**Kick-off: flameproof servo motor for paint robots**

A car maker runs its own paint lines and repairs its robots itself. It needs a flameproof synchronous servo motor that drives one robot axis through a pinion, inside the spray booth. We expect to build 1,500 a year.

**Performance**
- 2.7 N m at standstill, 11.3 N m peak, 7,000 rpm.
- The existing drive, outside the booth, gives three phases up to 530 V, 5 A continuous and 22.6 A peak. It also supplies 8 V and reads analogue sine and cosine signals.
- Uneven motion shows in the paint: cogging at most 0.05 N m peak to peak.
- The position over many turns must survive five years without power in total.

**Fit**
- Robot side: 50 mm pilot, 2.5 mm high; four M6 bolts on a 100 mm circle.
- Shaft end 14 x 30 mm with a 5 mm key. It carries a 1 kg pinion and 400 N radially at mid-length.
- Room: 350 mm behind the mounting face, 100 mm wide, 115 mm above the shaft axis and 50 mm below.
- Two screened cables, 11 mm (power) and 8 mm (signals), leave to the rear, within that length.
- At most 6.5 kg.

**Surroundings**
- Gas group IIB, temperature class T4, IEC 60079-1, IP65, 0 to 40 °C.
- The enclosure must pass a 15 bar pressure test.

**Upkeep**
- Bearings last 15,000 hours at full speed and load.
- The customer's workshop must be able to change everything that wears or runs down without cutting a winding lead.
- Connecting the cables must not open the space round the rotor.

**Our side**

We wind and assemble small motors. Two fitters on one shift build them all. Our winding machine lays wire with a needle that needs a free lane of 1.7 mm.

# The design

## What the booth asks of one axis

The drive's current fixes the torque constant: 2.7 N m / 5 A = 0.54 N m/A. At 7,000 rpm (733 rad/s) that gives 0.54 / √3 x 733 = 229 V between phases, well under 530 V.

The other load cases are 400 N on the shaft end and the 15 bar test. On the largest joint, 73 mm, the test pushes with 1.5 MPa x 4,185 mm² = 6.3 kN.

## Choices that set the layout

| Choice | Taken | Alternative | Why it loses |
|---|---|---|---|
| Body | extruded middle clamped between two cast ends | one deep cast pot | its rear bearing pocket lies 205 mm inside; a 25 mm boring bar would stick out eight diameters |
| Cable space | box on top of the rear housing | box behind the motor | 282 mm body + 57.5 mm box + 38 mm gland = 377.5 mm; 350 allowed |
| Winding | 12 tooth coils, 8 poles | distributed winding, 24 slots | phases cross at the ends, and two fitters would insert coils by hand |
| Smooth torque | magnet rows turned in steps | slots skewed by 15° | the slot shifts 5.4 mm along the stack, so a straight needle loses its lane |
| Position | resolver and turn counter | optical encoder | grease from the bearing beside it can foul the disc; a resolver still reads through grease |

## Torque from a 40 mm rotor

The rotor is 40 mm across and 80 mm long, in a 41 mm bore. Peak torque asks for a shear of 11.3 / (2π x 0.02² x 0.08) = 56 kPa at its surface, and standstill torque for 13 kPa.

Each coil has 26 turns of 0.8 mm wire, four coils in series per phase, with 1.9 mm left between neighbours for the needle. A phase has 104 turns x 0.196 m = 20.4 m of wire, or 0.93 Ω hot, so the loss is 3 x 5² x 0.93 = 70 W.

Twelve slots and eight poles cog every 15°. Four magnet rows, each turned 3.75° from the last, cancel most of it. The rotor laminations have four key notches for this, so one stamping serves all rows.

At top speed a 5.1 g magnet pulls with 0.0051 x 0.018 x 733² = 49 N. Adhesive, loaded to 0.2 MPa of some 10, and a glass bandage hold it.

## Keeping a flash inside

- **Fixed joints.** Shield, collar, cover and hood use spigots of 71, 73, 57 and 70 mm. Each has an O-ring near the outside and 13 mm of bare metal beyond it. Nominal play is 0.06 mm on the diameter, and the first three bores are H7. The spigots and the hood's bore still need tolerances to cap the gap.
- **Shaft.** A 21.75 mm journal runs for 25.5 mm in a 22 mm bore, with 0.25 to 0.28 mm of play. The rubber seal sits outside this path.
- **Leads.** They pass into the cable box through two potted M16 bushings. The wall is 11 mm, which leaves 8.7 mm of full thread; the standard asks for 8 mm.
- **Clamping.** Four M4 bolts run from the rear collar to the front shield. At 2 N m each pulls 2.5 kN, so nominally 10 kN stands against 6.3 kN. Tightening scatter of 30% and cooling to 0 °C can leave 5 kN, so the torque must rise, within the bolts' hot load. The upper and lower bolts pass through hollow corners of the extrusion, outside the pressure space.

## Shaft and bearings

A 6203 is fixed at the front. A 6201 floats at the rear, pushed by a 50 N wave washer that takes up the housing's greater expansion.

The pinion's weight brings the load to 410 N, 33 mm ahead of the front bearing, with 191 mm between bearings. The front one carries 410 x 224 / 191 = 481 N. With a capacity of 9.5 kN its life is (9,500 / 481)³ = 7,700 million turns, or about 18,000 hours at 7,000 rpm.

Bending is greatest in the relief groove at the front bearing's shoulder: 13.2 N m on 16.6 mm gives 29 MPa. Peak torque at the key seat gives 43 MPa on the 11 mm circle left there. With bending at the key's end they make 80 MPa, or 200 with a notch factor of 2.5; C45 endures about 280. There is no gearbox in the motor, so the pinion gets the motor's own torque.

## Counting turns without power

A size 15 resolver sits behind the rear bearing. The board behind it counts turns from a 0.9 Ah lithium cell. At an estimated 6 µA that is 0.9 / 0.000006 = 150,000 hours, before the cell's own ageing.

With one cell alone, taking it out without supply would lose the turn count. That would tempt a fitter to open the rear cover in the booth with the 8 V on, and a spark there can light paint vapour. So a two-way header on the board takes a service cell on a lead, which feeds the counter during the change. A diode for each cell keeps one from charging the other. The rating plate, still blank in the model, must allow the cover off only with the supply cut and the air clear of vapour.

## Pieces at 1,500 a year

| Piece | Material | Process | What it asks of the shape |
|---|---|---|---|
| Front shield, hood | A356 | gravity die cast, machined | draft, 1 mm stock on joints |
| Rear housing | A356 | gravity die cast round a sand core | core prints through both ends |
| Stator housing | 6063-T6 | extruded, bored | one section throughout |
| Rear cover | 6061-T6 | turned, milled | round |
| Laminations, 160 of each | M400-50A | stamped | 0.5 mm sheet |
| End caps, plug carrier | PPS-GF40 | moulded | draft |
| Slot wedges | PPS-GF40 | cut from profile | constant T section |
| Terminal carrier | PBT-GF30 V0 | moulded | draft |
| Slot liners | PET | laser cut, folded | bend radii |
| Shaft | C45 | turned, hardened, ground | relief grooves, centres |
| Balance rings, lead bushings | brass C360 | turned | bar work |
| Resolver spacer, clamp disc | stainless 303 | turned | bar work |
| Tie bolts | 23MnB4 | cold headed, rolled | shank at rolling size |
| Feedback board | FR4 | etched, soldered | flat, four holes |
| Side label | PET | die cut | flat |
| Rating plate | stainless 304 | laser cut | flat |

Bearings, seals, magnets, resolver, connectors, certified glands and screws are bought.

## Cables, assembly and repair

The winding ends in a plug behind the coils. Its socket floats on the rear housing, and the two mate as the spigot and a dowel guide the housing home. From there three phase leads rise through the power bushing to a three-pole strip, and two thermistor leads beside them go to the signal socket. The board's ten cores take the second bushing to a keyed socket, behind a partition.

The fitters:
1. shrink the wound stator into the heated housing;
2. enter the rotor with the front shield;
3. push on the rear housing and tighten the tie bolts;
4. press in the shaft seal;
5. fit and trim the resolver, then the board and cover;
6. wire the cable box and close the hood.

For repair, the cell lies under the rear cover, behind four screws. It is changed every five years, when the counter has drawn at most 0.26 Ah, because a flat cell would lose the turn count as soon as the supply is cut. The service cell, which we supply, is plugged in before the old one comes out. The seal comes out at the front once the pinion is off. For the bearings, the board and resolver come out first; then the rear housing pulls off its plug.

## Check against the brief

- **Torque:** to be tested. We estimate 2.8 N m at 5 A and 11.9 N m at 22.6 A, a thin margin.
- **7,000 rpm:** 229 V induced, of 530 V; the winding's inductive drop is to be worked out, and torque there tested.
- **Cogging:** to be tested; estimated near 0.01 N m, without end effects and tolerances.
- **Five years' count:** to be tested; the cell's charge allows it.
- **Drive supply and signals:** resolver and headers are drawn; the board's circuit, and how it sends the drive the turn count, must be worked out, then tested.
- **Robot interface:** met (pilot 50 x 2.5, circle 100, shaft 14 x 30, key 5 mm); the M6 bolts need an angled or ball-ended key, because the rear collar overlaps their axes by 0.6 mm and the cable box stands behind the upper two.
- **Room:** met, with 310 of 350 mm behind the face to the gland's end, 88 of 100 mm wide, 102 of 115 mm above and 44 of 50 mm below the axis.
- **Cables:** met at the glands, which take 12.5 and 9.5 mm and face rearward; the buyer must say where the cables turn, as the 40 mm left can't hold a bend.
- **Mass:** met, about 5.5 of 6.5 kg.
- **IIB, T4, IP65, 0 to 40 °C, 15 bar:** to be tested, once the joints' tolerances and the tie bolts' higher torque are set. Thermistors trip at 130 ± 5 °C, so T4's 135 °C rests on a cooler case.
- **Bearing life:** 18,000 hours by calculation, 15,000 asked; not shown until grease life is worked out.
- **Repair without cutting winding leads:** met; winding and board unplug.
- **Cables connected with the rotor space shut:** met; potted bushings close it.
- **Needle lane:** 1.9 mm as drawn, 1.7 mm needed; with 59% copper in the coil's section, a trial winding must prove it.
- **1,500 a year with two fitters:** to be tested on a first batch.

These weak spots stay open:
- A bearing change means trimming the resolver again; the buyer must say if the workshop has a test set.
- The board's connectors are rated for 105 °C, so the rear chamber's temperature needs measuring.
- The PET liners have little margin at the 130 °C trip; they must become a 155 °C laminate.
- The seal's lip runs at 6.2 m/s without an oil bath; it needs grease and a set change interval.
- The turn count is lost if the cell comes out, without supply, before the service cell is plugged in, or if the cell has run down when the supply is cut. The board needs a low-cell warning.

design.py (build123d, millimetres) builds the pieces and their assembly, and ends with product, the parts list, where each made piece names the folder of its shop programs. Its other words: bodies: what moves as one, the first standing still; joins: how the copies of a body hold; joints: a tree, each at 0 in the pose drawn; cables: drawn only; order: each copy with the way it comes from, and how far; show: about six seconds of the product at work; stands: false if it is held, hung or bolted down; mounted: what a wall, door or bench holds; in_place: wound, tied or threaded where it sits; carries: the load of its use; yearly: how many are made in a year; spec: the ratings, loads, sizes and flows of such a product; drives: what moves each axis; tools: tool points with their payload; tolerances: datums, sizes and fits that matter, by piece. Part 1 of 3:

FILE: design.py
"""Flameproof synchronous servo motor, 88 mm flange, 2.7 N m, with multiturn resolver.

The shaft lies along x and the mounting face at x = 0. Pieces that lie round the shaft are drawn
with z along it (+z to the drive end) and y up. Turned outlines are lists of (diameter, z).
"""

import math

from build123d import *


# ---------------------------------------------------------------- outside
FLANGE, FLANGE_T, FLANGE_R = 88, 9, 7
AXIS_H = FLANGE / 2
PILOT_D, PILOT_H = 50, 2.5
PILOT_BAND = [-0.007, 0.011]  # j6, opened downward by 0.002 for the lathe
RECESS_D, RECESS_Z = 44, -2.5
BOLT_CIRCLE, BOLT_HOLE = 100, 6.6  # four M6 bolts
HOUSING, HOUSING_L, HOUSING_R = 87, 162, 1.2
RELIEF, RELIEF_R = 16, 8  # corner channels, for a key on the mounting bolts
COLLAR_L, COLLAR_BEVEL = 13, 16.5
REAR_L = 111  # rear housing with its collar
BLOCK_W, BLOCK_LOW, RIB_SPAN, RIB_H = 59, 43.5, 86, 35  # its cross-shaped section, at the collar
PAD_W, PAD_L, PAD_TOP, PAD_T, PAD_SLOPE, PAD_R = 83, 101, 44.5, 7, 45, 3
COVER_D, COVER_T = 76, 5
COVER_SCREW_AT, NOTCH_W, NOTCH_DEPTH = (22.5, 25.5), 8, 2.8
HOOD_X, HOOD_D, HOOD_H = -227, 80, 57.5
HOOD_TOP_T = 4.5
FOOT, FOOT_T, FOOT_R, FOOT_EDGE, FOOT_BLEND = 81, 5, 3, 1.5, 2
NECK_W, PLATE_W, PLATE_BACK, PLATE_T = 63, 79, -46.5, 6  # the hood's neck and its gland plate
HOOD_PITCH, HOOD_SEAT, KEY_GROOVE = 65, 4.5, 6
POCKET_X, POCKET_W, POCKET_TOP, POCKET_Y, POCKET_R = -HOOD_PITCH / 2, 12.5, 27, 27.7, 2  # room for the rear screws
GLAND_Y, GLAND_Z, GLAND_FACE = 16, 35, -44.7
GLAND_M, GLAND_THREAD_L = 20, 15
# y, passage, spot face, across flats, hexagon's length, then (diameter, length) of ring, neck, nut and cap
POWER_GLAND = (GLAND_Y, 15, 36, 30, 11, [(29, 6), (25, 7), (29.5, 7), (34, 7)])
SIGNAL_GLAND = (-GLAND_Y, 12, 30, 24, 8.5, [(22.5, 2), (19.5, 7.5), (23.5, 6.5), (26.5, 7)])
EARTH_X, EARTH_Y, EARTH_W, EARTH_BASE, EARTH_T = -15.5, -22, 11, 5.5, 1.2
LABEL, LABEL_R = (160, 16, 0.2), 0.5
RATING_PLATE, RATING_PLATE_R = (70, 36, 0.5), 2

X_COLLAR = -FLANGE_T - HOUSING_L
X_COVER = X_COLLAR - REAR_L
WELL_Z = HOOD_X - X_COLLAR  # the hood's axis on the rear housing

# ---------------------------------------------------------------- castings
STOCK, CAST_R = 1, 1.6  # machining stock, least inside radius
EDGE_BREAK = 0.3  # chamfer on the cut edges that a hand meets
DRAFT, LONG_DRAFT, CORE_DRAFT = 1, 0.7, 2  # hood, flange and collar lean by their draft

# ---------------------------------------------------------------- flame joints and screws
SHIELD_JOINT_D, JOINT_D, COVER_JOINT_D, HOOD_JOINT_D = 71, 73, 57, 70  # H7 bores
FLAME_WALL = 3  # least metal between a screw's hole and the enclosure's inside, IEC 60079-1
JOINT_PLAY, SPIGOT_L, SOCKET_L = 0.06, 17, 17.5  # 13 mm of metal path beyond each O-ring
CORD, GROOVE_AT, GROOVE_W, GROOVE_DEPTH = 1.5, 1.5, 2, 1.2  # O-ring squeezed 20 %
LEAD_IN = 0.5
INSERT_D, INSERT_L, INSERT_SUNK = 4.9, 5.8, 0.2  # wire thread insert DIN 8140 for M4
PITCH = {3: 0.5, 4: 0.7, INSERT_D: 0.7, 5: 0.8, 16: 1.5, 20: 1.5}
CLEAR = {3: 3.4, 4: 4.5, 5: 5.5}
# Four M4 bolts, class 10.9, run through the ducts and are tightened to 2 N m: 2.5 kN each, 4.4 kN when hot.
# Each tip passes its insert by 1 mm and stays 1.1 mm off the hole's floor.
TIE_AT, TIE_L, TIE_SPOT_D, TIE_SPOT, TIE_WASHER = (37, 22.5), 181, 9.4, 1.8, (9, 4.3, 0.8)
TIE_HOLE = (INSERT_D, 7.05, 8.1)  # tapped holes are (thread, its depth, the drill's depth)
HOOD_HOLE = (5, 8.7, 10)
COVER_HOLE = (4, 9, 10.5)
EARTH_HOLE = (5, 9, 10.3)
CARRIER_HOLE, LUG_HOLE = (3, 6.5, 8), (3, 7, 8.5)
DOWEL_AT, DOWEL_D, DOWEL_L, DOWEL_IN, DOWEL_HOLE = (21.5, 38), 3, 16, 6, (6.5, 7.2)  # reamed and drilled depth
DOWEL_SLIP = (3.2, DOWEL_L - DOWEL_IN + 1)  # the spigots centre the housing; the dowels clock it before the winding's plug meets its socket
DUCT_WALL, DUCT_R = 2.5, 1.6  # hollow corners of the extrusion

# ---------------------------------------------------------------- stator
STACK_X, LAM_T, LAMS = -58, 0.5, 160
STACK_L = LAM_T * LAMS
STATOR_D, STATOR_BORE, RAW_BORE = 72, 41, 70
SHRINK_FIT = 0.1  # the housing gains 0.06 on the stack at 100 C
SLOTS, TOOTH_W, SLOT_MOUTH, SLOT_LIP, SLOT_TOP, SLOT_FLOOR, SLOT_R = 12, 5.6, 2.2, 21.5, 22.4, 31.7, 0.8
SLOT_ANGLE = 360 / SLOTS
LINER_T, LINER_PLAY, LINER_R, LINER_LIP, LINER_OUT = 0.2, 0.03, 0.8, 2, 3  # the whole liner stands 3 mm past the iron
WEDGE_WEB, WEDGE_TIP = 1, 0.8
CAP_D, CAP_BORE, CAP_H, CAP_T, CAP_ARM = 69, 64.8, 8, 3.5, TOOTH_W - 0.2
CAP_TIP = [(20.7, 3.4), (21.8, 3.4), (22.4, CAP_ARM / 2)]  # half a tip flange, within the tooth's outline
CLOCK_TURN, CLOCK_W, CLOCK_R, CLOCK_PLAY = -3.5 * SLOT_ANGLE, 2, 33.3, 0.2  # the housing's rib, which clocks the stator by its end cap
COIL_IN, COIL_OUT, COIL_CORE = 23, 30.2, 6.1
NEEDLE_LANE = 2  # between two coils, for the winding needle
THERMISTOR = (5, 3.5, 2)
DECK_H, DECK_T, DECK_BORE = 18, 2, 36  # the plug carrier's deck over the end cap; the rear bearing passes it
LINK_Y, LINK_SCREW_X, LINK_EAR, LINK_EAR_D = 22.5, 16, 2, 6.6  # the winding's plug and socket, above the shaft
LINK_NOSE, LINK_NOSE_L, LINK_IN, LINK_WALL, LINK_TAIL = (22, 6.2), 10, 7, 1.4, 11
LINK_PHASES, LINK_SENSORS = [(8, 0), (3, 0), (-2, 0)], [(-8.5, 1.4), (-8.5, -1.4)]  # its contacts

# ---------------------------------------------------------------- rotor
SHAFT_D, SHAFT_L = 14, 30  # k6 shaft end to DIN 748, centre hole DIN 332 DS M5
END_FIT, END_BAND = 0.01, [-0.009, 0.002]  # k6: ground to 14.01, between 14.001 and 14.012
KEY_W, KEY_L, KEY_DEPTH, KEY_Z = 5, 20, 3, 16
KEY_FIT, KEY_PLAY = 0.03, 0.05  # P9 in the shaft, easy in a hub
FRONT_HOLE, FRONT_CENTRE, REAR_HOLE, REAR_CENTRE = (5, 12.5, 17), 8, (4, 10, 13), 6
FRONT_BEARING, FRONT_BEARING_X = (17, 40, 12, 24.4), -24  # 6203: bore, outside, width, inner ring
REAR_BEARING, REAR_BEARING_X = (12, 32, 10, 18.4), -214  # 6201
BEARING_FIT = 0.01  # k5
SEAL_X, SEAL_W = -3, 7
BORE_CLIP = (42.5, 1.85, 1.75)  # DIN 472: groove, its width, ring's thickness
SHAFT_CLIP = (16.2, 1.1, 1)  # DIN 471
FLAME_D, FLAME_PLAY, FLAME_L, BEARING_RELIEF = 22, 0.25, 25.5, 33  # the shaft's flame path is 25 long at least
CORE_SEAT, RING_FIT, REAR_SHAFT_D = 20, 0.04, 17
UNDERCUT_W, UNDERCUT = 2, 0.4  # grinding reliefs, on the diameter
POLES, CORE_D, CORE_BORE, CORE_RIB = 8, 33.4, 20.1, (1.2, 0.8)
CORE_KEY, RESOLVER_KEY = (4, 36, 2.5, 1.8), (2, 10, 1.2, 1)  # DIN 6885 A: width, length, depth in the shaft and in the hub
ROWS, COGGING_PERIOD = 4, 360 / math.lcm(SLOTS, POLES)  # each row of magnets is turned a quarter period on from the last, so that their cogging cancels
ROW_L, SKEWS = STACK_L / ROWS, [(row - (ROWS - 1) / 2) * COGGING_PERIOD / ROWS for row in range(ROWS)]
MAGNET_W, MAGNET_L, MAGNET_D, GLUE_LINE = 11.4, ROW_L - 0.15, 39.4, 0.02  # 0.6 of play on a core stacked to length within half a sheet; adhesive fills it
ROTOR_D, RING_T = 40, 5
WAVE_D, WAVE_BORE, WAVE_T, WAVE_H = 31.6, 26.4, 0.4, 1.6  # its working height, squeezed from a free height of 3
# The wave washer pushes the rotor forward through the bearings' play, and the warm housing outgrows the shaft.
# The shaft's rear seats stand back by as much, so that in use the washer has its working height and the resolver's halves are in line.
SET_BACK = 0.35

# ---------------------------------------------------------------- inside the rear housing
MOUTH_D, HUB_D, WEB_BORE = 64, 44, 26
LUG_W, LUG_L = 7, 12  # two lugs in the mouth carry the winding's socket
ROOM_Z, WEB_FRONT, WEB_BACK = -5, -49, -55
ROOM_W, ROOM_LOW, ROOM_TOP, ROOM_SPAN, ROOM_H = 48, 38, 33, 74, 23
REAR_SEAT_Z = REAR_BEARING_X - X_COLLAR - WAVE_H
HUB_Z = REAR_SEAT_Z + WAVE_H + REAR_BEARING[2] + 1
RESOLVER_X, RESOLVER_D, RESOLVER_L, RESOLVER_BORE, RESOLVER_GAP = -220, 37, 16, 10, 21  # size 15
RESOLVER_EAR, RESOLVER_SCREW_R, RESOLVER_SEAT = 2, 23, 6.3
SPACER_D, SPACER_L = 16, REAR_BEARING_X - RESOLVER_X
DISC_D, DISC_T, SUNK_D = 13, 3, 2.24 * 4  # clamps the resolver's rotor; countersink for ISO 10642 M4
BOARD_D, BOARD_FLAT, BOARD_T, BOARD_HOLE, POST_AT, POST_L = 56, 22, 1.6, 3.2, (18.5, 15), 15
BOARD_X = X_COLLAR + WEB_BACK - POST_L - BOARD_T
PLUG_PITCH, PLUG_IN, PLUG_OUT, HEADER = 2, 4.8, 2, (6, 4.5)  # JST PH, top entry; a header's height and thickness
PLUG_GRIP = 0.04
RESOLVER_HEADER_AT, DRIVE_HEADER_AT, CELL_AT = -18.5, -10.5, 2  # above the axis
SERVICE_HEADER_AT = (9, 17)  # across and above the axis, beside the drive lead's loop; for a service cell while the cell is changed
CELL_D, CELL_L, HOLDER, CELL_Z = 14.5, 25.2, (34, 17, 12.5), 8.6  # half AA
COVER_BORE, COVER_FLOOR = 50, -1

# ---------------------------------------------------------------- terminal box: x along the motor, y across
WELL_D, WELL_FLOOR = 60, 38.5
WELL_TOP = PAD_TOP + SPIGOT_L
BUSHING_X, BUSHING_SEAT, BUSHING_SPOT = 16, 44, 22  # power in front, feedback behind
BUSHING_M, BUSHING_L, BUSHING_AF, BUSHING_HEAD, BUSHING_BORE = 16, 12, 18, 4, 12  # the thread is a flame path to IEC 60079-1, and its chamfer lies past the wall
BUSHING_GROOVE = (14.5, 1, 2)  # keys the resin against pressure from either side: diameter, lower z, width
CARRIER_D, CARRIER_T, CARRIER_SCREWS = 65, 2.5, [(20.5, -16.5), (-20.5, 16.5)]
PARTITION, PARTITION_T, PARTITION_H = [(15, -16), (-17, -16), (-27, -7)], 1.8, 12  # between the mains and the feedback
BOSS_D, BOSS_H, PILOT_HOLE = 6.2, 7.5, 2.45
INNER_EARTH = (10, 21.5)
STRIP_X, STRIP_PITCH, STRIP_W, STRIP_H, STRIP_TUBE, STRIP_BORE = 8, 10, 19, 18, 5.4, 3.5
STRIP_FOOT, STRIP_MID, STRIP_BODY, STRIP_SCREW_X = 2.5, 6.4, 9.9, 4.8
LEAD_SLOT = (25, 5, 25)  # x, width, length
SOCKET_Y, SOCKET, SOCKET_LOW, SOCKET_HIGH, SOCKET_EAR, SOCKET_SCREW_X = -21.5, (19, 8), 7, 9, 2, 14
PHASE_D, SENSOR_D, BUNDLE_D, PAIR_D, JUMPER_D = 2.2, 1.2, 3, 1.6, 1.5
WAY_R, PHASE_WAYS, SENSOR_WAYS = 3.4, (72, 0, -72), (144, -144)  # the five leads stand on a circle in their bushing

UP, DOWN = (Align.CENTER, Align.CENTER, Align.MIN), (Align.CENTER, Align.CENTER, Align.MAX)
PAD_PLANE = Plane(origin=(0, 0, WELL_Z), x_dir=(0, 0, 1), z_dir=(0, 1, 0))  # the terminal box on the rear housing


# ================================================================ shared features
def corners(x, y):
    return [(x, y), (-x, y), (-x, -y), (x, -y)]


def polar(radius, degrees):
    return radius * math.cos(math.radians(degrees)), radius * math.sin(math.radians(degrees))


def tan(degrees):
    return math.tan(math.radians(degrees))


def rounded_outline(points):
    """A face inside (x, y) and (x, y, corner radius) points."""
    with BuildSketch() as outline:
        with BuildLine():
            Polyline(*[p[:2] for p in points], close=True)
        make_face()
        for x, y, radius in (p for p in points if len(p) == 3):
            fillet(outline.vertices().sort_by_distance((x, y, 0))[0], radius)
    return outline.sketch


def lathe_section(outline, plane=Plane.XZ):
    """Half section inside (diameter, z) and (diameter, z, corner radius) points, to be revolved."""
    return plane * rounded_outline([(d / 2, *rest) for d, *rest in outline])


def both_sides(half):
    """An outline's right half, and its mirror image."""
    return half + [(-p[0], *p[1:]) for p in reversed(half)]


def spigot(bore, way=1, root=0):
    """Outline of a flame spigot for that bore, from its root to its tip, with the O-ring's groove."""
    d, groove = bore - JOINT_PLAY, bore - 2 * GROOVE_DEPTH
    steps = [(d, 0), (d, GROOVE_AT), (groove, GROOVE_AT), (groove, GROOVE_AT + GROOVE_W), (d, GROOVE_AT + GROOVE_W),
             (d, SPIGOT_L - LEAD_IN), (d - 2 * LEAD_IN, SPIGOT_L)]
    return [(dia, root + way * z) for dia, z in steps]


def socket(bore, mouth, way, depth=SOCKET_L):
    """Outline of a spigot's bore, from its mouth inward, with a 27 degree lead-in for the O-ring."""
    return [(bore + 2 * LEAD_IN, mouth), (bore, mouth + way * 2 * LEAD_IN), (bore, mouth + way * depth)]


def blind_hole(d, depth, drill_d, drill_depth, point=118):
    """A tapped or reamed hole from z = 0 downward, with the drilled hole under it."""
    tip = drill_depth + drill_d / 2 / tan(point / 2)
    with BuildPart() as hole:
        revolve(lathe_section([(0, 0), (d, 0), (d, -depth), (drill_d, -depth), (drill_d, -drill_depth), (0, -tip)]), Axis.Z)
    return hole.part


def tapped_hole(m, depth, drill_depth, point=140):
    return blind_hole(m, depth, m - PITCH[m], drill_depth, point)


def dowel_hole():
    return blind_hole(DOWEL_D, DOWEL_HOLE[0], DOWEL_D - 0.2, DOWEL_HOLE[1], 140)


def drilled_hole(d, depth):
    with BuildPart() as hole:
        revolve(lathe_section([(0, 0), (d, 0), (d, -depth), (0, -depth - d / 2 / tan(59))]), Axis.Z)
    return hole.part


def outward(x, y):
    """A place whose x points away from the origin."""
    return Location((x, y), math.degrees(math.atan2(y, x)))


def from_below(x, y, z):
    """Place of a hole that is drilled toward +z."""
    return Location((x, y, z), (180, 0, 0))


def face_outline(part, axis, level):
    """The outer edge of the part's joint face at that level along the axis."""
    return part.faces().filter_by(axis).filter_by_position(axis, level - 0.01, level + 0.01).sort_by(SortBy.AREA)[-1].outer_wire()


# ================================================================ front shield
SHIELD_BORE, SHIELD_FLOOR, SHIELD_HUB_D, SHIELD_HUB_Z, SHIELD_NOSE_D = 62, -7, 50, -29, 31
CLIP_Z = FRONT_BEARING_X + FRONT_BEARING[2]
FLAME_Z = FRONT_BEARING_X - 1
SHIELD_END = FLAME_Z - FLAME_L - 2 * LEAD_IN
SHIELD_FRONT = [(PILOT_D, 0), (PILOT_D, PILOT_H - LEAD_IN), (PILOT_D - 2 * LEAD_IN, PILOT_H)]
SHIELD_INSIDE = [(RECESS_D + 2 * LEAD_IN, PILOT_H), (RECESS_D, PILOT_H - LEAD_IN), (RECESS_D, RECESS_Z),
                 (FRONT_BEARING[1] + LEAD_IN, RECESS_Z), (FRONT_BEARING[1], RECESS_Z - LEAD_IN), (FRONT_BEARING[1], FRONT_BEARING_X),
                 (BEARING_RELIEF, FRONT_BEARING_X), (BEARING_RELIEF, FLAME_Z), (FLAME_D + 2 * LEAD_IN, FLAME_Z),
                 (FLAME_D, FLAME_Z - LEAD_IN), (FLAME_D, SHIELD_END + LEAD_IN), (FLAME_D + 2 * LEAD_IN, SHIELD_END)]
MOUNT_HOLES = [polar(BOLT_CIRCLE / 2, 45 + 90 * k) for k in range(4)]


def front_shield_casting():
    """As cast, parted at the flange's back."""
    back, tip, lean = -FLANGE_T - STOCK, -FLANGE_T - SPIGOT_L - STOCK, 2 * tan(CORE_DRAFT)
    nose, seat, rim, pilot = SHIELD_END - STOCK, FRONT_BEARING_X + STOCK, SHIELD_JOINT_D + 3 * STOCK, PILOT_D + 2 * STOCK
    body = [(FRONT_BEARING[1] - 2 * STOCK, PILOT_H + STOCK), (pilot, PILOT_H + STOCK), (pilot + 0.5, STOCK, CAST_R), (FLANGE - 6, STOCK),
            (FLANGE - 6, back), (rim, back, CAST_R), (rim - lean * SPIGOT_L, tip), (SHIELD_BORE, tip),
            (SHIELD_BORE - lean * (SHIELD_FLOOR - tip), SHIELD_FLOOR, 2.5), (SHIELD_HUB_D, SHIELD_FLOOR, 2.5),
            (SHIELD_HUB_D + lean * (SHIELD_HUB_Z - SHIELD_FLOOR), SHIELD_HUB_Z + 1, 4), (SHIELD_NOSE_D, SHIELD_HUB_Z, 2),
            (SHIELD_NOSE_D + lean * (nose - SHIELD_HUB_Z), nose), (FLAME_D - 4 * STOCK, nose), (FLAME_D - 2 * STOCK, seat, CAST_R),
            (FRONT_BEARING[1] - 4 * STOCK, seat, CAST_R)]
    with BuildPart() as casting:
        with BuildSketch(Plane.XY.offset(back)):
            RectangleRounded(FLANGE, FLANGE, FLANGE_R)
        extrude(amount=FLANGE_T + 2 * STOCK, taper=DRAFT)
        chamfer(casting.edges().group_by(Axis.Z)[-1], STOCK + LEAD_IN)  # leaves the mounting face a broken edge
        Hole(SHIELD_JOINT_D / 2)
        revolve(lathe_section(body), Axis.Z)
    return casting.part


def make_front_shield():
    beyond, tip = 1.5 * FLANGE, -FLANGE_T - SPIGOT_L
    with BuildPart() as shield:
        add(front_shield_casting())
        # mounting face, pilot, seal and bearing seat, flame bore and the hub's end
        revolve(lathe_section([(beyond, 0), *SHIELD_FRONT, *SHIELD_INSIDE, (SHIELD_HUB_D, SHIELD_END), (SHIELD_HUB_D, SHIELD_END - 5),
                               (0, SHIELD_END - 5), (0, 10), (beyond, 10)]), Axis.Z, mode=Mode.SUBTRACT)
        with Locations((0, 0, CLIP_Z)):
            Cylinder(BORE_CLIP[0] / 2, BORE_CLIP[1], align=UP, mode=Mode.SUBTRACT)
        # joint face and spigot
        revolve(lathe_section([(beyond, -FLANGE_T), *spigot(SHIELD_JOINT_D, -1, -FLANGE_T), (SHIELD_BORE - 4, tip), (SHIELD_BORE - 4, tip - 5),
                               (beyond, tip - 5)]), Axis.Z, mode=Mode.SUBTRACT)
        chamfer(face_outline(shield.part, Axis.Z, -FLANGE_T).edges(), EDGE_BREAK)
        with Locations(*MOUNT_HOLES):
            Hole(BOLT_HOLE / 2)
        chamfer(shield.edges(Select.LAST).filter_by(GeomType.CIRCLE), EDGE_BREAK)
        with Locations(*[from_below(x, y, -FLANGE_T) for x, y in corners(*TIE_AT)]):
            add(tapped_hole(*TIE_HOLE, point=180), mode=Mode.SUBTRACT)
        with Locations(from_below(*DOWEL_AT, -FLANGE_T)):
            add(dowel_hole(), mode=Mode.SUBTRACT)
    return shield.part


# ================================================================ stator housing (z = 0 at its front end)
STATOR_STOP = STACK_X + FLANGE_T
STOP_RELIEF = (STATOR_D + 0.8, 2)  # keeps the tool's radius off the first lamination
HOUSING_FRONT = [*socket(SHIELD_JOINT_D, 0, -1), (RAW_BORE, -SOCKET_L)]
HOUSING_REAR = [*socket(JOINT_D, -HOUSING_L, 1, HOUSING_L + STATOR_STOP - STACK_L - 3),
                (STATOR_D, STATOR_STOP - STACK_L - 1), (STATOR_D, STATOR_STOP), (RAW_BORE, STATOR_STOP)]


def housing_section():
    """The extrusion: a square with relieved corners, six ducts, two solid corners for the earth screw and dowels, and a rib in its bore."""
    half, flat = HOUSING / 2, HOUSING / 2 - RELIEF
    quarter = [(half, flat, HOUSING_R), (flat, flat, RELIEF_R), (flat, half, HOUSING_R)]
    outline = rounded_outline(both_sides([(x, -y, r) for x, y, r in reversed(quarter)] + quarter))
    x, y, reach, (cos, sin) = half - DUCT_WALL, flat - DUCT_WALL, JOINT_D / 2 + FLAME_WALL, polar(1, 30)
    duct = rounded_outline([(x, y, DUCT_R), ((reach - y * sin) / cos, y, DUCT_R), (x, (reach - x * cos) / sin, DUCT_R)])
    with BuildSketch() as section:
        add(outline)
        Circle(RAW_BORE / 2, mode=Mode.SUBTRACT)
        with PolarLocations(CLOCK_R, 1, CLOCK_TURN):  # boring leaves it only in front of the stator's shoulder
            RectangleRounded(2 * CLOCK_W, CLOCK_W, 0.5, align=(Align.MIN, Align.CENTER))
        for turn in (0, 180, 270):
            for side in (duct, duct.mirror(Plane.XZ)):
                add(side.rotate(Axis.Z, turn), mode=Mode.SUBTRACT)
    return section.sketch


def make_stator_housing():
    with BuildPart() as housing:
        extrude(housing_section(), amount=HOUSING_L, dir=(0, 0, -1))
        for bore in (HOUSING_FRONT, HOUSING_REAR):
            revolve(lathe_section([(0, bore[0][1]), *bore[:-1], (0, bore[-1][1])]), Axis.Z, mode=Mode.SUBTRACT)
        with Locations((0, 0, STATOR_STOP)):
            Cylinder(STOP_RELIEF[0] / 2, STOP_RELIEF[1], align=DOWN, mode=Mode.SUBTRACT)
        with Locations(Location((*DOWEL_AT, 0)), from_below(*DOWEL_AT, -HOUSING_L)):
            add(drilled_hole(*DOWEL_SLIP), mode=Mode.SUBTRACT)
        with Locations(Location((EARTH_Y, HOUSING / 2, EARTH_X + FLANGE_T), (-90, 0, 0))):
            add(tapped_hole(*EARTH_HOLE), mode=Mode.SUBTRACT)
    return housing.part


# ================================================================ rear housing (z = 0 at the collar's front face)
PAD_FRONT, PAD_BACK = WELL_Z + PAD_L / 2, WELL_Z - PAD_L / 2
ROOM_BACK = -REAR_L + SOCKET_L + 0.5
CORE_PRINT = 20
BEARING_POCKET = [(REAR_BEARING[1] + 2 * LEAD_IN, HUB_Z), (REAR_BEARING[1], HUB_Z - LEAD_IN), (REAR_BEARING[1], REAR_SEAT_Z),
                  (WEB_BORE, REAR_SEAT_Z), (WEB_BORE, WEB_BACK + RESOLVER_SEAT)]
RESOLVER_POCKET = [(COVER_JOINT_D - 1, WEB_BACK - STOCK - 1), (COVER_JOINT_D - 1, WEB_BACK), (RESOLVER_D + 2 * LEAD_IN, WEB_BACK),
                   (RESOLVER_D, WEB_BACK + LEAD_IN), (RESOLVER_D, WEB_BACK + RESOLVER_SEAT), (WEB_BORE, WEB_BACK + RESOLVER_SEAT)]
RESOLVER_SCREWS = [(RESOLVER_SCREW_R, 0), (-RESOLVER_SCREW_R, 0)]
WEB_SCREWS = RESOLVER_SCREWS + corners(*POST_AT)
COVER_SCREWS = corners(*COVER_SCREW_AT)
LINK_SCREWS = [(side * LINK_SCREW_X, LINK_Y) for side in (-1, 1)]
LUG_FACE_D = MOUTH_D - 1
HOOD_SCREWS = corners(HOOD_PITCH / 2, HOOD_PITCH / 2)
BUSHINGS = [(BUSHING_X, 0), (-BUSHING_X, 0)]


def rear_housing_blank():
    """The casting's outside, parted at the collar's back."""
    block, top, under = BLOCK_W / 2, PAD_TOP + 3 * STOCK, PAD_TOP - PAD_T
    root = under - (PAD_W / 2 - block) * tan(PAD_SLOPE)
    wing = [(PAD_W / 2, under, 2), (PAD_W / 2, top)]
    cross = both_sides([(block, -BLOCK_LOW, 3), (block, -RIB_H / 2, 4), (RIB_SPAN / 2, -RIB_H / 2, 2.2),
                        (RIB_SPAN / 2, RIB_H / 2, 2.2), (block, RIB_H / 2, 4), (block, root, 5), *wing])
    half, flat = FLANGE / 2, FLANGE / 2 - COLLAR_BEVEL
    collar = both_sides([(flat, -half, 2), (half, -flat, 2), (half, flat, 2), (flat, half, 2)])
    parting = Plane.XY.offset(-COLLAR_L)
    with BuildPart() as blank:
        extrude(parting * rounded_outline(cross), amount=REAR_L + STOCK - COLLAR_L, dir=(0, 0, -1), taper=LONG_DRAFT)
        extrude(parting * rounded_outline(both_sides([(block, root), *wing])), amount=PAD_FRONT + COLLAR_L, dir=(0, 0, 1), taper=3)
        with Locations(*[(side * (block + PAD_T), top, PAD_BACK) for side in (-1, 1)]):  # the wings end short of the cover
            Box(2 * PAD_T, 2 * (top - root), 2 * PAD_T, align=DOWN, mode=Mode.SUBTRACT)
        with BuildSketch(PAD_PLANE.offset(PAD_TOP + STOCK)):
            Rectangle(2 * PAD_L, 2 * PAD_W)
        extrude(amount=PAD_T, mode=Mode.SUBTRACT)
        with BuildSketch(PAD_PLANE.offset(root)):  # the pad's rounded corners
            for end, lean in ((PAD_FRONT, 3), (PAD_BACK, LONG_DRAFT)):
                half_w, way = PAD_W / 2 - abs(end + COLLAR_L) * tan(lean), math.copysign(1, end - WELL_Z)
                for side in (-1, 1):
                    with Locations((end - WELL_Z, side * half_w)):
                        Rectangle(1.8 * PAD_R, 1.8 * PAD_R)
                        with Locations((-way * (PAD_R - 0.1), -side * (PAD_R - 0.2))):
                            Circle(PAD_R, mode=Mode.SUBTRACT)
        extrude(amount=top - root, mode=Mode.SUBTRACT)
        extrude(parting * rounded_outline(collar), amount=COLLAR_L + STOCK, dir=(0, 0, 1), taper=DRAFT)
        with BuildSketch(Plane.XY.offset(STOCK)):
            Circle(JOINT_D / 2 + 1.5 * STOCK)
        extrude(amount=SPIGOT_L, taper=CORE_DRAFT)
        with BuildSketch(PAD_PLANE.offset(PAD_TOP + STOCK)):
            Circle(HOOD_JOINT_D / 2 + 1.5 * STOCK)
        extrude(amount=SPIGOT_L, taper=CORE_DRAFT)
    return blank.part


def rear_housing_core():
    """The sand core with its prints: the winding leads' chamber and the resolver's, joined through the bearing hub."""
    with BuildSketch() as room:
        Circle(COVER_JOINT_D / 2 + 0.5)
        with Locations((0, (ROOM_TOP - ROOM_LOW) / 2)):
            RectangleRounded(ROOM_W, ROOM_TOP + ROOM_LOW, 5)
        RectangleRounded(ROOM_SPAN, ROOM_H, 5)
        fillet([v for v in room.vertices() if abs(math.hypot(v.X, v.Y) - COVER_JOINT_D / 2 - 0.5) < 0.01], 3)
    mouth, end = COVER_JOINT_D - 3 * STOCK, -REAR_L - STOCK - CORE_PRINT
    seat, pocket = REAR_BEARING[1] - 3 * STOCK, RESOLVER_D - 3 * STOCK
    with BuildPart() as core:
        for front, back in ((ROOM_Z, WEB_FRONT), (WEB_BACK - STOCK, ROOM_BACK)):
            extrude(Plane.XY.offset(front) * room.sketch, amount=front - back, dir=(0, 0, -1))
        fillet([edge for face in core.faces().filter_by(Plane.XY) for edge in face.edges()], CAST_R)
        revolve(lathe_section([(0, HUB_Z + STOCK), (HUB_D - 2, HUB_Z + STOCK, CAST_R), (HUB_D, WEB_FRONT, 2.5), (HUB_D + 6, WEB_FRONT),
                               (HUB_D + 6, WEB_FRONT - 1), (0, WEB_FRONT - 1)]), Axis.Z, mode=Mode.SUBTRACT)
        revolve(lathe_section([(0, SPIGOT_L + STOCK + CORE_PRINT), (MOUTH_D, SPIGOT_L + STOCK + CORE_PRINT), (MOUTH_D, ROOM_Z - 5, 2),
                               (seat, ROOM_Z - 5), (seat, REAR_SEAT_Z + STOCK), (WEB_BORE - 3 * STOCK, REAR_SEAT_Z + STOCK),
                               (WEB_BORE - 3 * STOCK, WEB_FRONT - STOCK), (pocket, WEB_FRONT - STOCK), (pocket, ROOM_BACK),
                               (mouth, ROOM_BACK), (mouth, end), (0, end)]), Axis.Z)
        with BuildSketch(Plane.XY.offset(ROOM_Z + STOCK)):
            with Locations(*[outward(x, y) for x, y in LINK_SCREWS]):
                with Locations((LUG_W, 0)):
                    SlotCenterToCenter(2 * LUG_W, LUG_W)
        extrude(amount=-LUG_L - STOCK, mode=Mode.SUBTRACT)
    return core.part


def rear_housing_well():
    """The terminal well, which a slide forms: bosses for the carrier and the earth clamp, and two pads."""
    with BuildPart() as well:
        with BuildSketch(PAD_PLANE.offset(WELL_TOP + STOCK)) as mouth:
            Circle(WELL_D / 2)
            for (x, y), width in [*[(at, 8) for at in CARRIER_SCREWS], (INNER_EARTH, EARTH_W)]:
                with Locations(outward(x, y)):
                    with Locations((WELL_D / 4, 0)):
                        SlotCenterToCenter(WELL_D / 2, width, mode=Mode.SUBTRACT)
            fillet([v for v in mouth.vertices() if abs(math.hypot(v.X, v.Y) - WELL_D / 2) < 0.01 and abs(v.Y) > 1], 2.6)
        extrude(amount=WELL_FLOOR - WELL_TOP - STOCK, taper=CORE_DRAFT)
        fillet(well.faces().sort_by(Axis.Y)[0].edges(), CAST_R)
        with Locations(PAD_PLANE.offset(WELL_FLOOR)):
            with Locations(*BUSHINGS):
                Cone(BUSHING_SPOT / 2, BUSHING_SPOT / 2 - 1, BUSHING_SEAT + STOCK - WELL_FLOOR, align=UP, mode=Mode.SUBTRACT)
    return well.part


def rear_housing_cut():
    """Turned, drilled and tapped, before its edges are broken."""
    beyond, upright = 2 * PAD_L, Plane(origin=PAD_PLANE.origin, x_dir=(0, 0, 1), z_dir=(-1, 0, 0))
    with BuildPart() as housing:
        add(rear_housing_blank())
        add(rear_housing_core(), mode=Mode.SUBTRACT)
        add(rear_housing_well(), mode=Mode.SUBTRACT)
        # front joint and bearing seat
        revolve(lathe_section([(beyond, 0), *spigot(JOINT_D), (0, SPIGOT_L), (0, SPIGOT_L + 5), (beyond, SPIGOT_L + 5)]), Axis.Z, mode=Mode.SUBTRACT)
        revolve(lathe_section([(0, HUB_Z + 2), (HUB_D + 2, HUB_Z + 2), (HUB_D + 2, HUB_Z), *BEARING_POCKET, (0, BEARING_POCKET[-1][1])]),
                Axis.Z, mode=Mode.SUBTRACT)
        with Locations((0, 0, ROOM_Z)):
            Cylinder(LUG_FACE_D / 2, 2 * STOCK, align=UP, mode=Mode.SUBTRACT)
            with Locations(*LINK_SCREWS):
                add(tapped_hole(*LUG_HOLE, point=118), mode=Mode.SUBTRACT)
        # cover joint and resolver seat
        revolve(lathe_section([(beyond, -REAR_L), *socket(COVER_JOINT_D, -REAR_L, 1, ROOM_BACK + REAR_L + 1), (0, ROOM_BACK + 1),
                               (0, -REAR_L - 5), (beyond, -REAR_L - 5)]), Axis.Z, mode=Mode.SUBTRACT)
        revolve(lathe_section([(0, RESOLVER_POCKET[0][1]), *RESOLVER_POCKET[:-1], (0, RESOLVER_POCKET[-1][1])]), Axis.Z, mode=Mode.SUBTRACT)
        # hood joint
        revolve(lathe_section([(beyond, PAD_TOP), *spigot(HOOD_JOINT_D, 1, PAD_TOP), (0, WELL_TOP), (0, WELL_TOP + 5), (beyond, WELL_TOP + 5)], upright),
                Axis(PAD_PLANE.origin, PAD_PLANE.z_dir), mode=Mode.SUBTRACT)
        with Locations(PAD_PLANE.offset(BUSHING_SEAT)):
            with Locations(*BUSHINGS):
                Cylinder(BUSHING_SPOT / 2, 2 * STOCK, align=UP, mode=Mode.SUBTRACT)
                Cylinder(BUSHING_M / 2, BUSHING_L + 1, align=DOWN, mode=Mode.SUBTRACT)
        for height, places, hole in ((PAD_TOP, HOOD_SCREWS, HOOD_HOLE), (WELL_TOP, CARRIER_SCREWS, CARRIER_HOLE), (WELL_TOP, [INNER_EARTH], EARTH_HOLE)):
            with Locations(PAD_PLANE.offset(height)):
                with Locations(*places):
                    add(tapped_hole(*hole), mode=Mode.SUBTRACT)
        with Locations(*[(x, y, TIE_SPOT - COLLAR_L) for x, y in corners(*TIE_AT)]):
            Cylinder(CLEAR[4] / 2, COLLAR_L, align=UP, mode=Mode.SUBTRACT)
            Cylinder(TIE_SPOT_D / 2, REAR_L, align=DOWN, mode=Mode.SUBTRACT)
        with Locations((*DOWEL_AT, 0)):
            add(dowel_hole(), mode=Mode.SUBTRACT)
        with Locations(*[(x, y, WEB_BACK) for x, y in WEB_SCREWS]):
            Cylinder(3 / 2, WEB_FRONT - WEB_BACK + 4, align=UP, mode=Mode.SUBTRACT)  # M3, through the web
        with Locations(*[from_below(x, y, -REAR_L) for x, y in COVER_SCREWS]):
            add(tapped_hole(*COVER_HOLE), mode=Mode.SUBTRACT)
    return housing.part


def make_rear_housing():
    with BuildPart() as housing:
        add(rear_housing_cut())
        pad = Face(face_outline(housing.part, Axis.Y, PAD_TOP))
        for level in (0, -REAR_L):  # chamfers round the collar and the rear face
            chamfer(face_outline(housing.part, Axis.Z, level).edges(), EDGE_BREAK)
        with BuildPart(mode=Mode.SUBTRACT):  # chamfer round the pad
            with BuildSketch(PAD_PLANE.offset(PAD_TOP)):
                Rectangle(2 * PAD_L, 2 * PAD_W)
            extrude(amount=-EDGE_BREAK)
            extrude(Pos(Y=-EDGE_BREAK) * pad, amount=EDGE_BREAK, taper=45, mode=Mode.SUBTRACT)
    return housing.part


# ================================================================ rear cover (z = 0 at its seat)
COVER_EDGE = 1.5
COVER_RIM = [(COVER_D, -EDGE_BREAK), (COVER_D - 2 * EDGE_BREAK, 0)]
COVER_INSIDE = [(COVER_BORE + 2 * LEAD_IN, SPIGOT_L), (COVER_BORE, SPIGOT_L - LEAD_IN), (COVER_BORE, COVER_FLOOR)]


def make_rear_cover():
    with BuildPart() as cover:
        revolve(lathe_section([(0, -COVER_T), (COVER_D, -COVER_T), *COVER_RIM, *spigot(COVER_JOINT_D), *COVER_INSIDE, (0, COVER_FLOOR)]), Axis.Z)
        fillet(cover.edges().group_by(Axis.Z)[0], COVER_EDGE)
        for width, depth, taper in ((NOTCH_W, NOTCH_DEPTH, 0), (NOTCH_W + 2 * EDGE_BREAK, EDGE_BREAK, 45)):
            with BuildSketch(Plane.XY.offset(-COVER_T)):  # notches for the screw heads, then their chamfers
                with Locations(*[outward(x, y) for x, y in COVER_SCREWS]):
                    with Locations((NOTCH_W, 0)):
                        SlotCenterToCenter(2 * NOTCH_W, width)
            extrude(amount=depth, taper=taper, mode=Mode.SUBTRACT)
        with Locations(*COVER_SCREWS):
            Hole(CLEAR[4] / 2)
    return cover.part


# ================================================================ tie bolt (z = 0 under its head)
TIE_SHANK, TIE_THREAD_L, TIE_HEAD, TIE_KEY = 3.55, 14, (7, 4), (3, 2.2)  # M4 rolled on the wire's size; socket and its depth


def make_tie_bolt():
    with BuildPart() as bolt:
        revolve(lathe_section([(0, -TIE_L), (4, -TIE_L), (4, TIE_THREAD_L - TIE_L), (TIE_SHANK, TIE_THREAD_L - TIE_L), (TIE_SHANK, 0),
                               (TIE_HEAD[0], 0), (TIE_HEAD[0], TIE_HEAD[1] - 0.4), (TIE_HEAD[0] - 0.8, TIE_HEAD[1]), (0, TIE_HEAD[1])]), Axis.Z)
        with BuildSketch(Plane.XY.offset(TIE_HEAD[1])):
            RegularPolygon(TIE_KEY[0] / 2, 6, major_radius=False)
        extrude(amount=-TIE_KEY[1], mode=Mode.SUBTRACT)
    return bolt.part


# ================================================================ hood (origin on the pad, x along the motor, z up)
HOOD_EDGE, HOOD_SPOT_D, HOOD_PARTING = 1.2, 9.5, FOOT_T - FOOT_EDGE
GLANDS = (POWER_GLAND, SIGNAL_GLAND)


def hood_casting():
    """As cast, parted under the foot's rounded edge."""
    parting = Plane.XY.offset(HOOD_PARTING)
    with BuildPart() as casting:
        with BuildSketch(parting) as plan:
            Circle(HOOD_D / 2)
            with Locations((PLATE_BACK + PLATE_T / 2, 0)):
                Rectangle(-PLATE_BACK, NECK_W, align=(Align.MIN, Align.CENTER))
                RectangleRounded(PLATE_T, PLATE_W, 2.6)
            with Locations(*[(x, y) for x, y in HOOD_SCREWS if x < 0]):
                Circle(KEY_GROOVE / 2, mode=Mode.SUBTRACT)
            creases = [v for v in plan.vertices() if abs(abs(v.Y) - NECK_W / 2) < 0.01 and v.X > PLATE_BACK + 1]
            fillet(creases, 2.4)
        extrude(amount=HOOD_H - HOOD_PARTING)
        draft(casting.faces().sort_by(Axis.Z)[1:-1], parting, DRAFT)
        fillet(casting.faces().sort_by(Axis.Z)[-1].edges(), HOOD_EDGE)
        with BuildSketch(parting, mode=Mode.PRIVATE) as foot:
            RectangleRounded(FOOT, FOOT, FOOT_R)
        with BuildPart() as rim:
            extrude(foot.sketch, amount=FOOT_EDGE, taper=2 * CORE_DRAFT)
            fillet(rim.edges().group_by(Axis.Z)[-1], FOOT_EDGE - 0.1)
        with BuildPart():  # the pot's blend runs out where it meets the foot's edge
            wide, narrow = HOOD_D + 2 * FOOT_BLEND + 0.4, HOOD_D - 0.3
            revolve(lathe_section([(0, HOOD_PARTING), (wide, HOOD_PARTING), (wide, FOOT_T), (narrow, FOOT_T, FOOT_BLEND), (narrow, 2 * FOOT_T), (0, 2 * FOOT_T)]), Axis.Z)
            extrude(foot.sketch, amount=2 * FOOT_T, taper=5 * CORE_DRAFT, mode=Mode.INTERSECT)
        extrude(foot.sketch, amount=-HOOD_PARTING - STOCK, taper=CORE_DRAFT)
        with BuildPart(mode=Mode.SUBTRACT) as room:
            with BuildSketch(Plane.XY.offset(-STOCK)):
                Circle(HOOD_JOINT_D / 2 - 0.8 * STOCK)
            extrude(amount=HOOD_H - HOOD_TOP_T + STOCK, taper=1.5)
            fillet(room.edges().group_by(Axis.Z)[-1], 4)
    return casting.part


def make_hood():
    with BuildPart() as hood:
        add(hood_casting())
        revolve(lathe_section([(2 * FOOT, 0), *socket(HOOD_JOINT_D, 0, 1), (0, SOCKET_L), (0, -5), (2 * FOOT, -5)]), Axis.Z, mode=Mode.SUBTRACT)
        with Locations(*[(x, y, HOOD_SEAT) for x, y in HOOD_SCREWS]):
            Cylinder(CLEAR[5] / 2, FOOT_T, align=DOWN, mode=Mode.SUBTRACT)
        with Locations(*[(x, y, HOOD_SEAT) for x, y in HOOD_SCREWS if x > 0]):
            Cylinder(HOOD_SPOT_D / 2, FOOT_T, align=UP, mode=Mode.SUBTRACT)
        for side in (-1, 1):
            with BuildSketch(Plane.XZ.offset(side * POCKET_Y)):
                with Locations((POCKET_X, HOOD_SEAT)):
                    RectangleRounded(POCKET_W, POCKET_TOP - HOOD_SEAT, POCKET_R, align=(Align.CENTER, Align.MIN))
            extrude(amount=side * FOOT / 2, mode=Mode.SUBTRACT)
        for y, _, spot, *_ in GLANDS:  # cable entries M20 x 1.5 to EN 60423, tapped through
            with Locations(Location((GLAND_FACE, y, GLAND_Z), (0, -90, 0))):
                Cylinder(spot / 2, 5, align=UP, mode=Mode.SUBTRACT)
                Cylinder(GLAND_M / 2, -GLAND_FACE, align=DOWN, mode=Mode.SUBTRACT)
    return hood.part


def make_side_label():
    with BuildPart() as label:
        with BuildSketch():
            RectangleRounded(*LABEL[:2], LABEL_R)
        extrude(amount=LABEL[2])
    return label.part


def make_rating_plate():
    with BuildPart() as plate:
        with BuildSketch():
            RectangleRounded(*RATING_PLATE[:2], RATING_PLATE_R)
        extrude(amount=RATING_PLATE[2])
    return plate.part


# ================================================================ stator
def slot_half_width(x, inset=0):
    """Half the slot's width at x from the axis, between parallel teeth."""
    return x * tan(SLOT_ANGLE / 2) - (TOOTH_W / 2 + inset) / math.cos(math.radians(SLOT_ANGLE / 2))


def slot_outline():
    """One slot along +x, open to the bore."""
    half = [(STATOR_BORE / 2 - 1, SLOT_MOUTH / 2), (SLOT_LIP, SLOT_MOUTH / 2), (SLOT_TOP, slot_half_width(SLOT_TOP)),
            (SLOT_FLOOR, slot_half_width(SLOT_FLOOR), SLOT_R)]
    return half + [(p[0], -p[1], *p[2:]) for p in reversed(half)]


def make_stator_lamination():
    slot = rounded_outline(slot_outline())
    with BuildPart() as lamination:
        with BuildSketch():
            Circle((STATOR_D + SHRINK_FIT) / 2)
            Circle(STATOR_BORE / 2, mode=Mode.SUBTRACT)
            with PolarLocations(0, SLOTS):
                add(slot, mode=Mode.SUBTRACT)
        extrude(amount=LAM_T)
    return lamination.part


LIP_ANGLE = math.degrees(math.atan2(slot_half_width(SLOT_TOP) - SLOT_MOUTH / 2, SLOT_TOP - SLOT_LIP))  # of the tooth tip's underside
LIP_BEND = LIP_ANGLE - SLOT_ANGLE / 2


def liner_line(inset):
    """Half the liner's outside or inside: the lip's edge, the corner under the tooth tip, the floor's corner."""
    top, floor = SLOT_TOP + inset * (math.sin(math.radians(SLOT_ANGLE / 2)) + tan(LIP_BEND / 2) * math.cos(math.radians(SLOT_ANGLE / 2))), SLOT_FLOOR - inset
    back, inward = polar(LINER_LIP - inset * tan(LIP_BEND / 2), LIP_ANGLE)
    return [(top - back, slot_half_width(top, inset) - inward), (top, slot_half_width(top, inset)), (floor, slot_half_width(floor, inset))]


def make_slot_liner():
    def bent(inset, radius):
        edge, top, floor = liner_line(inset)
        half = [edge, (*top, radius), (*floor, radius)]
        return half + [(x, -y, *r) for x, y, *r in reversed(half)]

    section = rounded_outline(bent(LINER_PLAY, LINER_R + LINER_T) + bent(LINER_PLAY + LINER_T, LINER_R)[::-1])
    with BuildPart() as liner:
        extrude(section, amount=STACK_L / 2 + LINER_OUT, both=True)
    return liner.part


def wedge_outline():
    """A T: its head lies on the liner's lips and shuts the slot, its web parts the two coils."""
    edge, top, floor = liner_line(LINER_PLAY + LINER_T + GLUE_LINE)
    back, inward = polar(LINER_R, LIP_ANGLE)
    tip, under_coils = (top[0] - back, top[1] - inward), COIL_IN / math.cos(math.radians(SLOT_ANGLE / 2)) - 0.1
    half = [edge, tip, (tip[0] + WEDGE_TIP, tip[1]), (under_coils - WEDGE_WEB / 2 * tan(SLOT_ANGLE / 2), WEDGE_WEB / 2), (floor[0] - 0.1, WEDGE_WEB / 2)]
    return half + [(x, -y) for x, y in reversed(half)]


def make_slot_wedge():
    with BuildPart() as wedge:
        extrude(rounded_outline(wedge_outline()), amount=STACK_L / 2 + CAP_H, both=True)
    return wedge.part

def make_end_cap():
    """Covers the stack's end and lets the liners through; each coil is wound between a tooth's tip flange and the rim."""
    tip, lean = rounded_outline([(x, -y) for x, y in CAP_TIP] + CAP_TIP[::-1]), 2 * CAP_H * tan(DRAFT)
    arm_from, rim, notch = CAP_TIP[1][0], (CAP_BORE + CAP_D) / 4, CLOCK_R - CLOCK_PLAY
    with BuildPart() as cap:
        revolve(lathe_section([(CAP_BORE, 0), (CAP_D, 0), (CAP_D - lean, CAP_H), (CAP_BORE + lean, CAP_H)]), Axis.Z)
        with BuildSketch():
            with PolarLocations(0, SLOTS, SLOT_ANGLE / 2):
                add(tip)
            with PolarLocations(COIL_OUT + 0.6, 1, CLOCK_TURN):  # backs the notch
                Rectangle(rim - COIL_OUT - 0.6, CAP_ARM, align=(Align.MIN, Align.CENTER))
        extrude(amount=CAP_H, taper=DRAFT)
        with BuildSketch():
            with PolarLocations(arm_from, SLOTS, SLOT_ANGLE / 2):
                Rectangle(rim - arm_from, CAP_ARM, align=(Align.MIN, Align.CENTER))
        extrude(amount=CAP_T, taper=DRAFT)
        with BuildSketch():  # the notch for the housing's rib, or for the plug carrier's tongue
            with PolarLocations(notch, 1, CLOCK_TURN):
                Rectangle(2 * CLOCK_W, CLOCK_W + CLOCK_PLAY, align=(Align.MIN, Align.CENTER))
        extrude(amount=CAP_H, taper=-CORE_DRAFT, mode=Mode.SUBTRACT)
    return cap.part


SKIRT_D, SKIRT_L, STEP_H, STEP_T, TUBE_D, TUBE_T = 71.8, 2, 7.3, 1.7, MOUTH_D - 1.4, 1.7
DECK_SCREWS = [(x, -y) for x, y in LINK_SCREWS]


def make_plug_carrier():
    """A stepped cup on the rear end cap, z = 0 on its rim: it holds the winding's plug, and keeps the wires off the housing and the flame joint."""
    lean, under = 2 * tan(DRAFT), DECK_H - DECK_T
    tube_bore, ledge = TUBE_D - 2 * TUBE_T, (CAP_D + CAP_BORE) / 2
    with BuildPart() as carrier:
        revolve(lathe_section([(SKIRT_D, -SKIRT_L), (SKIRT_D - lean * (STEP_H + SKIRT_L), STEP_H, 2), (TUBE_D, STEP_H, 0.5),
                               (TUBE_D - lean * (DECK_H - STEP_H), DECK_H, 1), (DECK_BORE, DECK_H), (DECK_BORE + lean * DECK_T, under),
                               (tube_bore - lean * (under - STEP_H), under, 0.5), (tube_bore, STEP_H - STEP_T, 1), (ledge, STEP_H - STEP_T, 0.5),
                               (ledge + lean * STEP_H, 0), (CAP_D - lean * SKIRT_L, 0), (CAP_D, -SKIRT_L)]), Axis.Z)
        with BuildSketch():  # tongue
            with PolarLocations(ledge / 2 + 0.3, 1, CLOCK_TURN):
                Rectangle((SKIRT_D - ledge) / 2 - 0.8, CLOCK_W + 2.5 * CLOCK_PLAY, align=(Align.MIN, Align.CENTER))
        extrude(amount=-SKIRT_L, taper=DRAFT)
        with BuildSketch(Plane.XY.offset(under + DECK_T / 2)):
            with Locations(*DECK_SCREWS):
                Circle(BOSS_D / 2)
        extrude(amount=DECK_T / 2 - BOSS_H - 0.5, taper=DRAFT)
        with BuildSketch(Plane.XY.offset(DECK_H)):  # the wired plug slides in from the middle
            with Locations((0, -LINK_Y / 2)):
                RectangleRounded(LINK_NOSE[0] + 0.2, LINK_Y + LINK_NOSE[1] + 0.2, 0.5)
        extrude(amount=-DECK_T, taper=-DRAFT, mode=Mode.SUBTRACT)
        with BuildSketch(Plane.XY.offset(DECK_H)):
            with Locations(*DECK_SCREWS):
                Circle(PILOT_HOLE / 2)
        extrude(amount=-BOSS_H - 0.5, taper=LONG_DRAFT, mode=Mode.SUBTRACT)
    return carrier.part


def link_section(grow=0):
    """The winding plug's nose; one bevelled corner keys it."""
    x, y = LINK_NOSE[0] / 2 + grow, LINK_NOSE[1] / 2 + grow
    return rounded_outline([(x, y - 1.5), (x - 1.5, y), (-x, y, 0.8), (-x, -y, 0.8), (x, -y, 0.8)])


def link_ears(hole):
    with BuildSketch() as ears:
        SlotCenterToCenter(2 * LINK_SCREW_X, LINK_EAR_D)
        with GridLocations(2 * LINK_SCREW_X, 1, 2, 1):
            Circle(hole / 2, mode=Mode.SUBTRACT)
    return ears.sketch


def link_contacts():
    with BuildSketch() as contacts:
        for places, d in ((LINK_PHASES, PHASE_D), (LINK_SENSORS, SENSOR_D)):
            with Locations(*places):
                Circle(d / 2 + 0.1)
    return contacts.sketch


def make_winding_plug():
    """z = 0 is the seat of its ears; the nose points to -z."""
    with BuildPart() as plug:
        extrude(Plane.XY.offset(DECK_T) * link_section(), amount=DECK_T + LINK_EAR + LINK_NOSE_L, dir=(0, 0, -1))
        chamfer(plug.edges().group_by(Axis.Z)[0], LEAD_IN)
        extrude(link_ears(3.2), amount=LINK_EAR, dir=(0, 0, -1))
        extrude(Plane.XY.offset(DECK_T) * link_contacts(), amount=DECK_T, dir=(0, 0, -1), mode=Mode.SUBTRACT)
    return plug.part


def make_winding_socket():
    """z = 0 is the seat of its ears; the mouth faces +z, and the insert floats 0.7 mm each way."""
    with BuildPart() as body:
        with BuildSketch():
            RectangleRounded(LINK_NOSE[0] + 2 * LINK_WALL, LINK_NOSE[1] + 2 * LINK_WALL, 1)
        extrude(amount=LINK_IN)
        with BuildSketch():
            RectangleRounded(LINK_NOSE[0] + 1.4, LINK_NOSE[1] + 2 * LINK_WALL, 1)
        extrude(amount=-LINK_TAIL)
        extrude(link_ears(CLEAR[3]), amount=LINK_EAR, dir=(0, 0, 1))
        extrude(Plane.XY.offset(-1) * link_section(0.03), amount=LINK_IN + 1, dir=(0, 0, 1), mode=Mode.SUBTRACT)
        chamfer(body.faces().sort_by(Axis.Z)[-1].inner_wires()[0].edges(), 0.8)
        extrude(Plane.XY.offset(-LINK_TAIL) * link_contacts(), amount=DECK_T, dir=(0, 0, 1), mode=Mode.SUBTRACT)
    return body.part


def coil_build(x):
    """Thickness of the winding at x from the axis."""
    return x * tan(SLOT_ANGLE / 2) - (NEEDLE_LANE + COIL_CORE) / 2


def make_coil():
    # 26 turns of 0.8 mm wire round the tooth on +x, drawn as one body
    length = STACK_L + 2 * CAP_T
    with BuildPart() as coil:
        with BuildSketch(Plane.YZ.offset(COIL_OUT)):
            build = coil_build(COIL_OUT)
            RectangleRounded(COIL_CORE + 2 * build, length + 2 * build, build + 0.5)
        extrude(amount=COIL_IN - COIL_OUT, taper=SLOT_ANGLE / 2)
        with BuildSketch(Plane.YZ):
            RectangleRounded(COIL_CORE, length, 0.5)
        extrude(amount=STATOR_D / 2, mode=Mode.SUBTRACT)
    return coil.part


def make_thermistor():
    with BuildPart() as thermistor:
        Box(*THERMISTOR, align=DOWN)
        fillet(thermistor.edges().group_by(Axis.Z)[0], 0.6)
    return thermistor.part


# ================================================================ rotor
RING_FRONT, RING_BACK = STACK_X + RING_T, STACK_X - STACK_L - RING_T
REAR_SEAT_X, RESOLVER_ROTOR_X = REAR_BEARING_X - SET_BACK, RESOLVER_X - SET_BACK
REAR_SHOULDER, SHAFT_END = REAR_SEAT_X + REAR_BEARING[2], RESOLVER_ROTOR_X - RESOLVER_L + 0.5
# ground seats: diameter, from z, to z
END_SEAT = (SHAFT_D + END_FIT, 0, SHAFT_L)
FRONT_SEAT = (FRONT_BEARING[0] + BEARING_FIT, FRONT_BEARING_X, 0)
FLAME_SEAT = (FLAME_D - FLAME_PLAY, RING_FRONT, FRONT_BEARING_X)
ROTOR_SEAT = (CORE_SEAT + RING_FIT, RING_BACK - 1, RING_FRONT)
REAR_SEAT = (REAR_BEARING[0] + BEARING_FIT, REAR_SEAT_X + 0.5, REAR_SHOULDER)
RESOLVER_PIN = (RESOLVER_BORE - 0.02, SHAFT_END, REAR_SEAT_X + 0.5)
# grooves: diameter, lower z, width
SHAFT_GROOVES = [(SHAFT_D - UNDERCUT, 0, UNDERCUT_W), (SHAFT_CLIP[0], CLIP_Z, SHAFT_CLIP[1]),
                 (FRONT_BEARING[0] - UNDERCUT, FRONT_BEARING_X, UNDERCUT_W), (CORE_SEAT - UNDERCUT, RING_FRONT - UNDERCUT_W, UNDERCUT_W),
                 (REAR_BEARING[0] - UNDERCUT, REAR_SHOULDER - UNDERCUT_W, UNDERCUT_W)]
# The drive end's shoulder keeps a hardened land out to 16.4 for the hub; the seal goes over it on a fitting sleeve.
SHOULDER_LEAD = (1.1, 0.6)  # length, and drop on the diameter
# keyways, all in one line, so that magnets and resolver are clocked to each other: width, length, floor, middle
END_KEYWAY = (KEY_W, KEY_L, SHAFT_D / 2 - KEY_DEPTH, KEY_Z)
CORE_KEYWAYS = [(*CORE_KEY[:2], CORE_SEAT / 2 - CORE_KEY[2], STACK_X - k * ROW_L) for k in range(1, ROWS, 2)]
RESOLVER_KEYWAY = (*RESOLVER_KEY[:2], RESOLVER_BORE / 2 - RESOLVER_KEY[2], RESOLVER_ROTOR_X - RESOLVER_L / 2 + 1)
CORE_NOTCHES = [360 / ROWS * row - skew for row, skew in enumerate(SKEWS)]  # each row's pack of laminations is keyed by another notch


def shaft_outline(stock=0):
    """From the drive end to the rear end; stock on the seats' diameters is left for grinding."""
    end, front, flame, rotor, rear, pin = [(d + stock, low, high) for d, low, high in (END_SEAT, FRONT_SEAT, FLAME_SEAT, ROTOR_SEAT, REAR_SEAT, RESOLVER_PIN)]

    def lead(seat, z, way, length, drop):
        return [(seat[0] - stock - drop, z), (seat[0], z + way * length * (1 + stock / drop))][::-way]

    return [*lead(end, SHAFT_L, -1, 0.8, 1.6), (end[0], 0), *lead(front, 0, -1, *SHOULDER_LEAD), (front[0], front[1]), (flame[0], flame[2]), (flame[0], flame[1]),
            (rotor[0], rotor[2]), *lead(rotor, rotor[1], 1, 1, 0.6), (REAR_SHAFT_D, rotor[1]), (REAR_SHAFT_D, rear[2]), (rear[0], rear[2]),
            *lead(rear, rear[1], 1, 0.8, 0.6), (pin[0], pin[2]), *lead(pin, SHAFT_END, 1, 0.5, 1)]
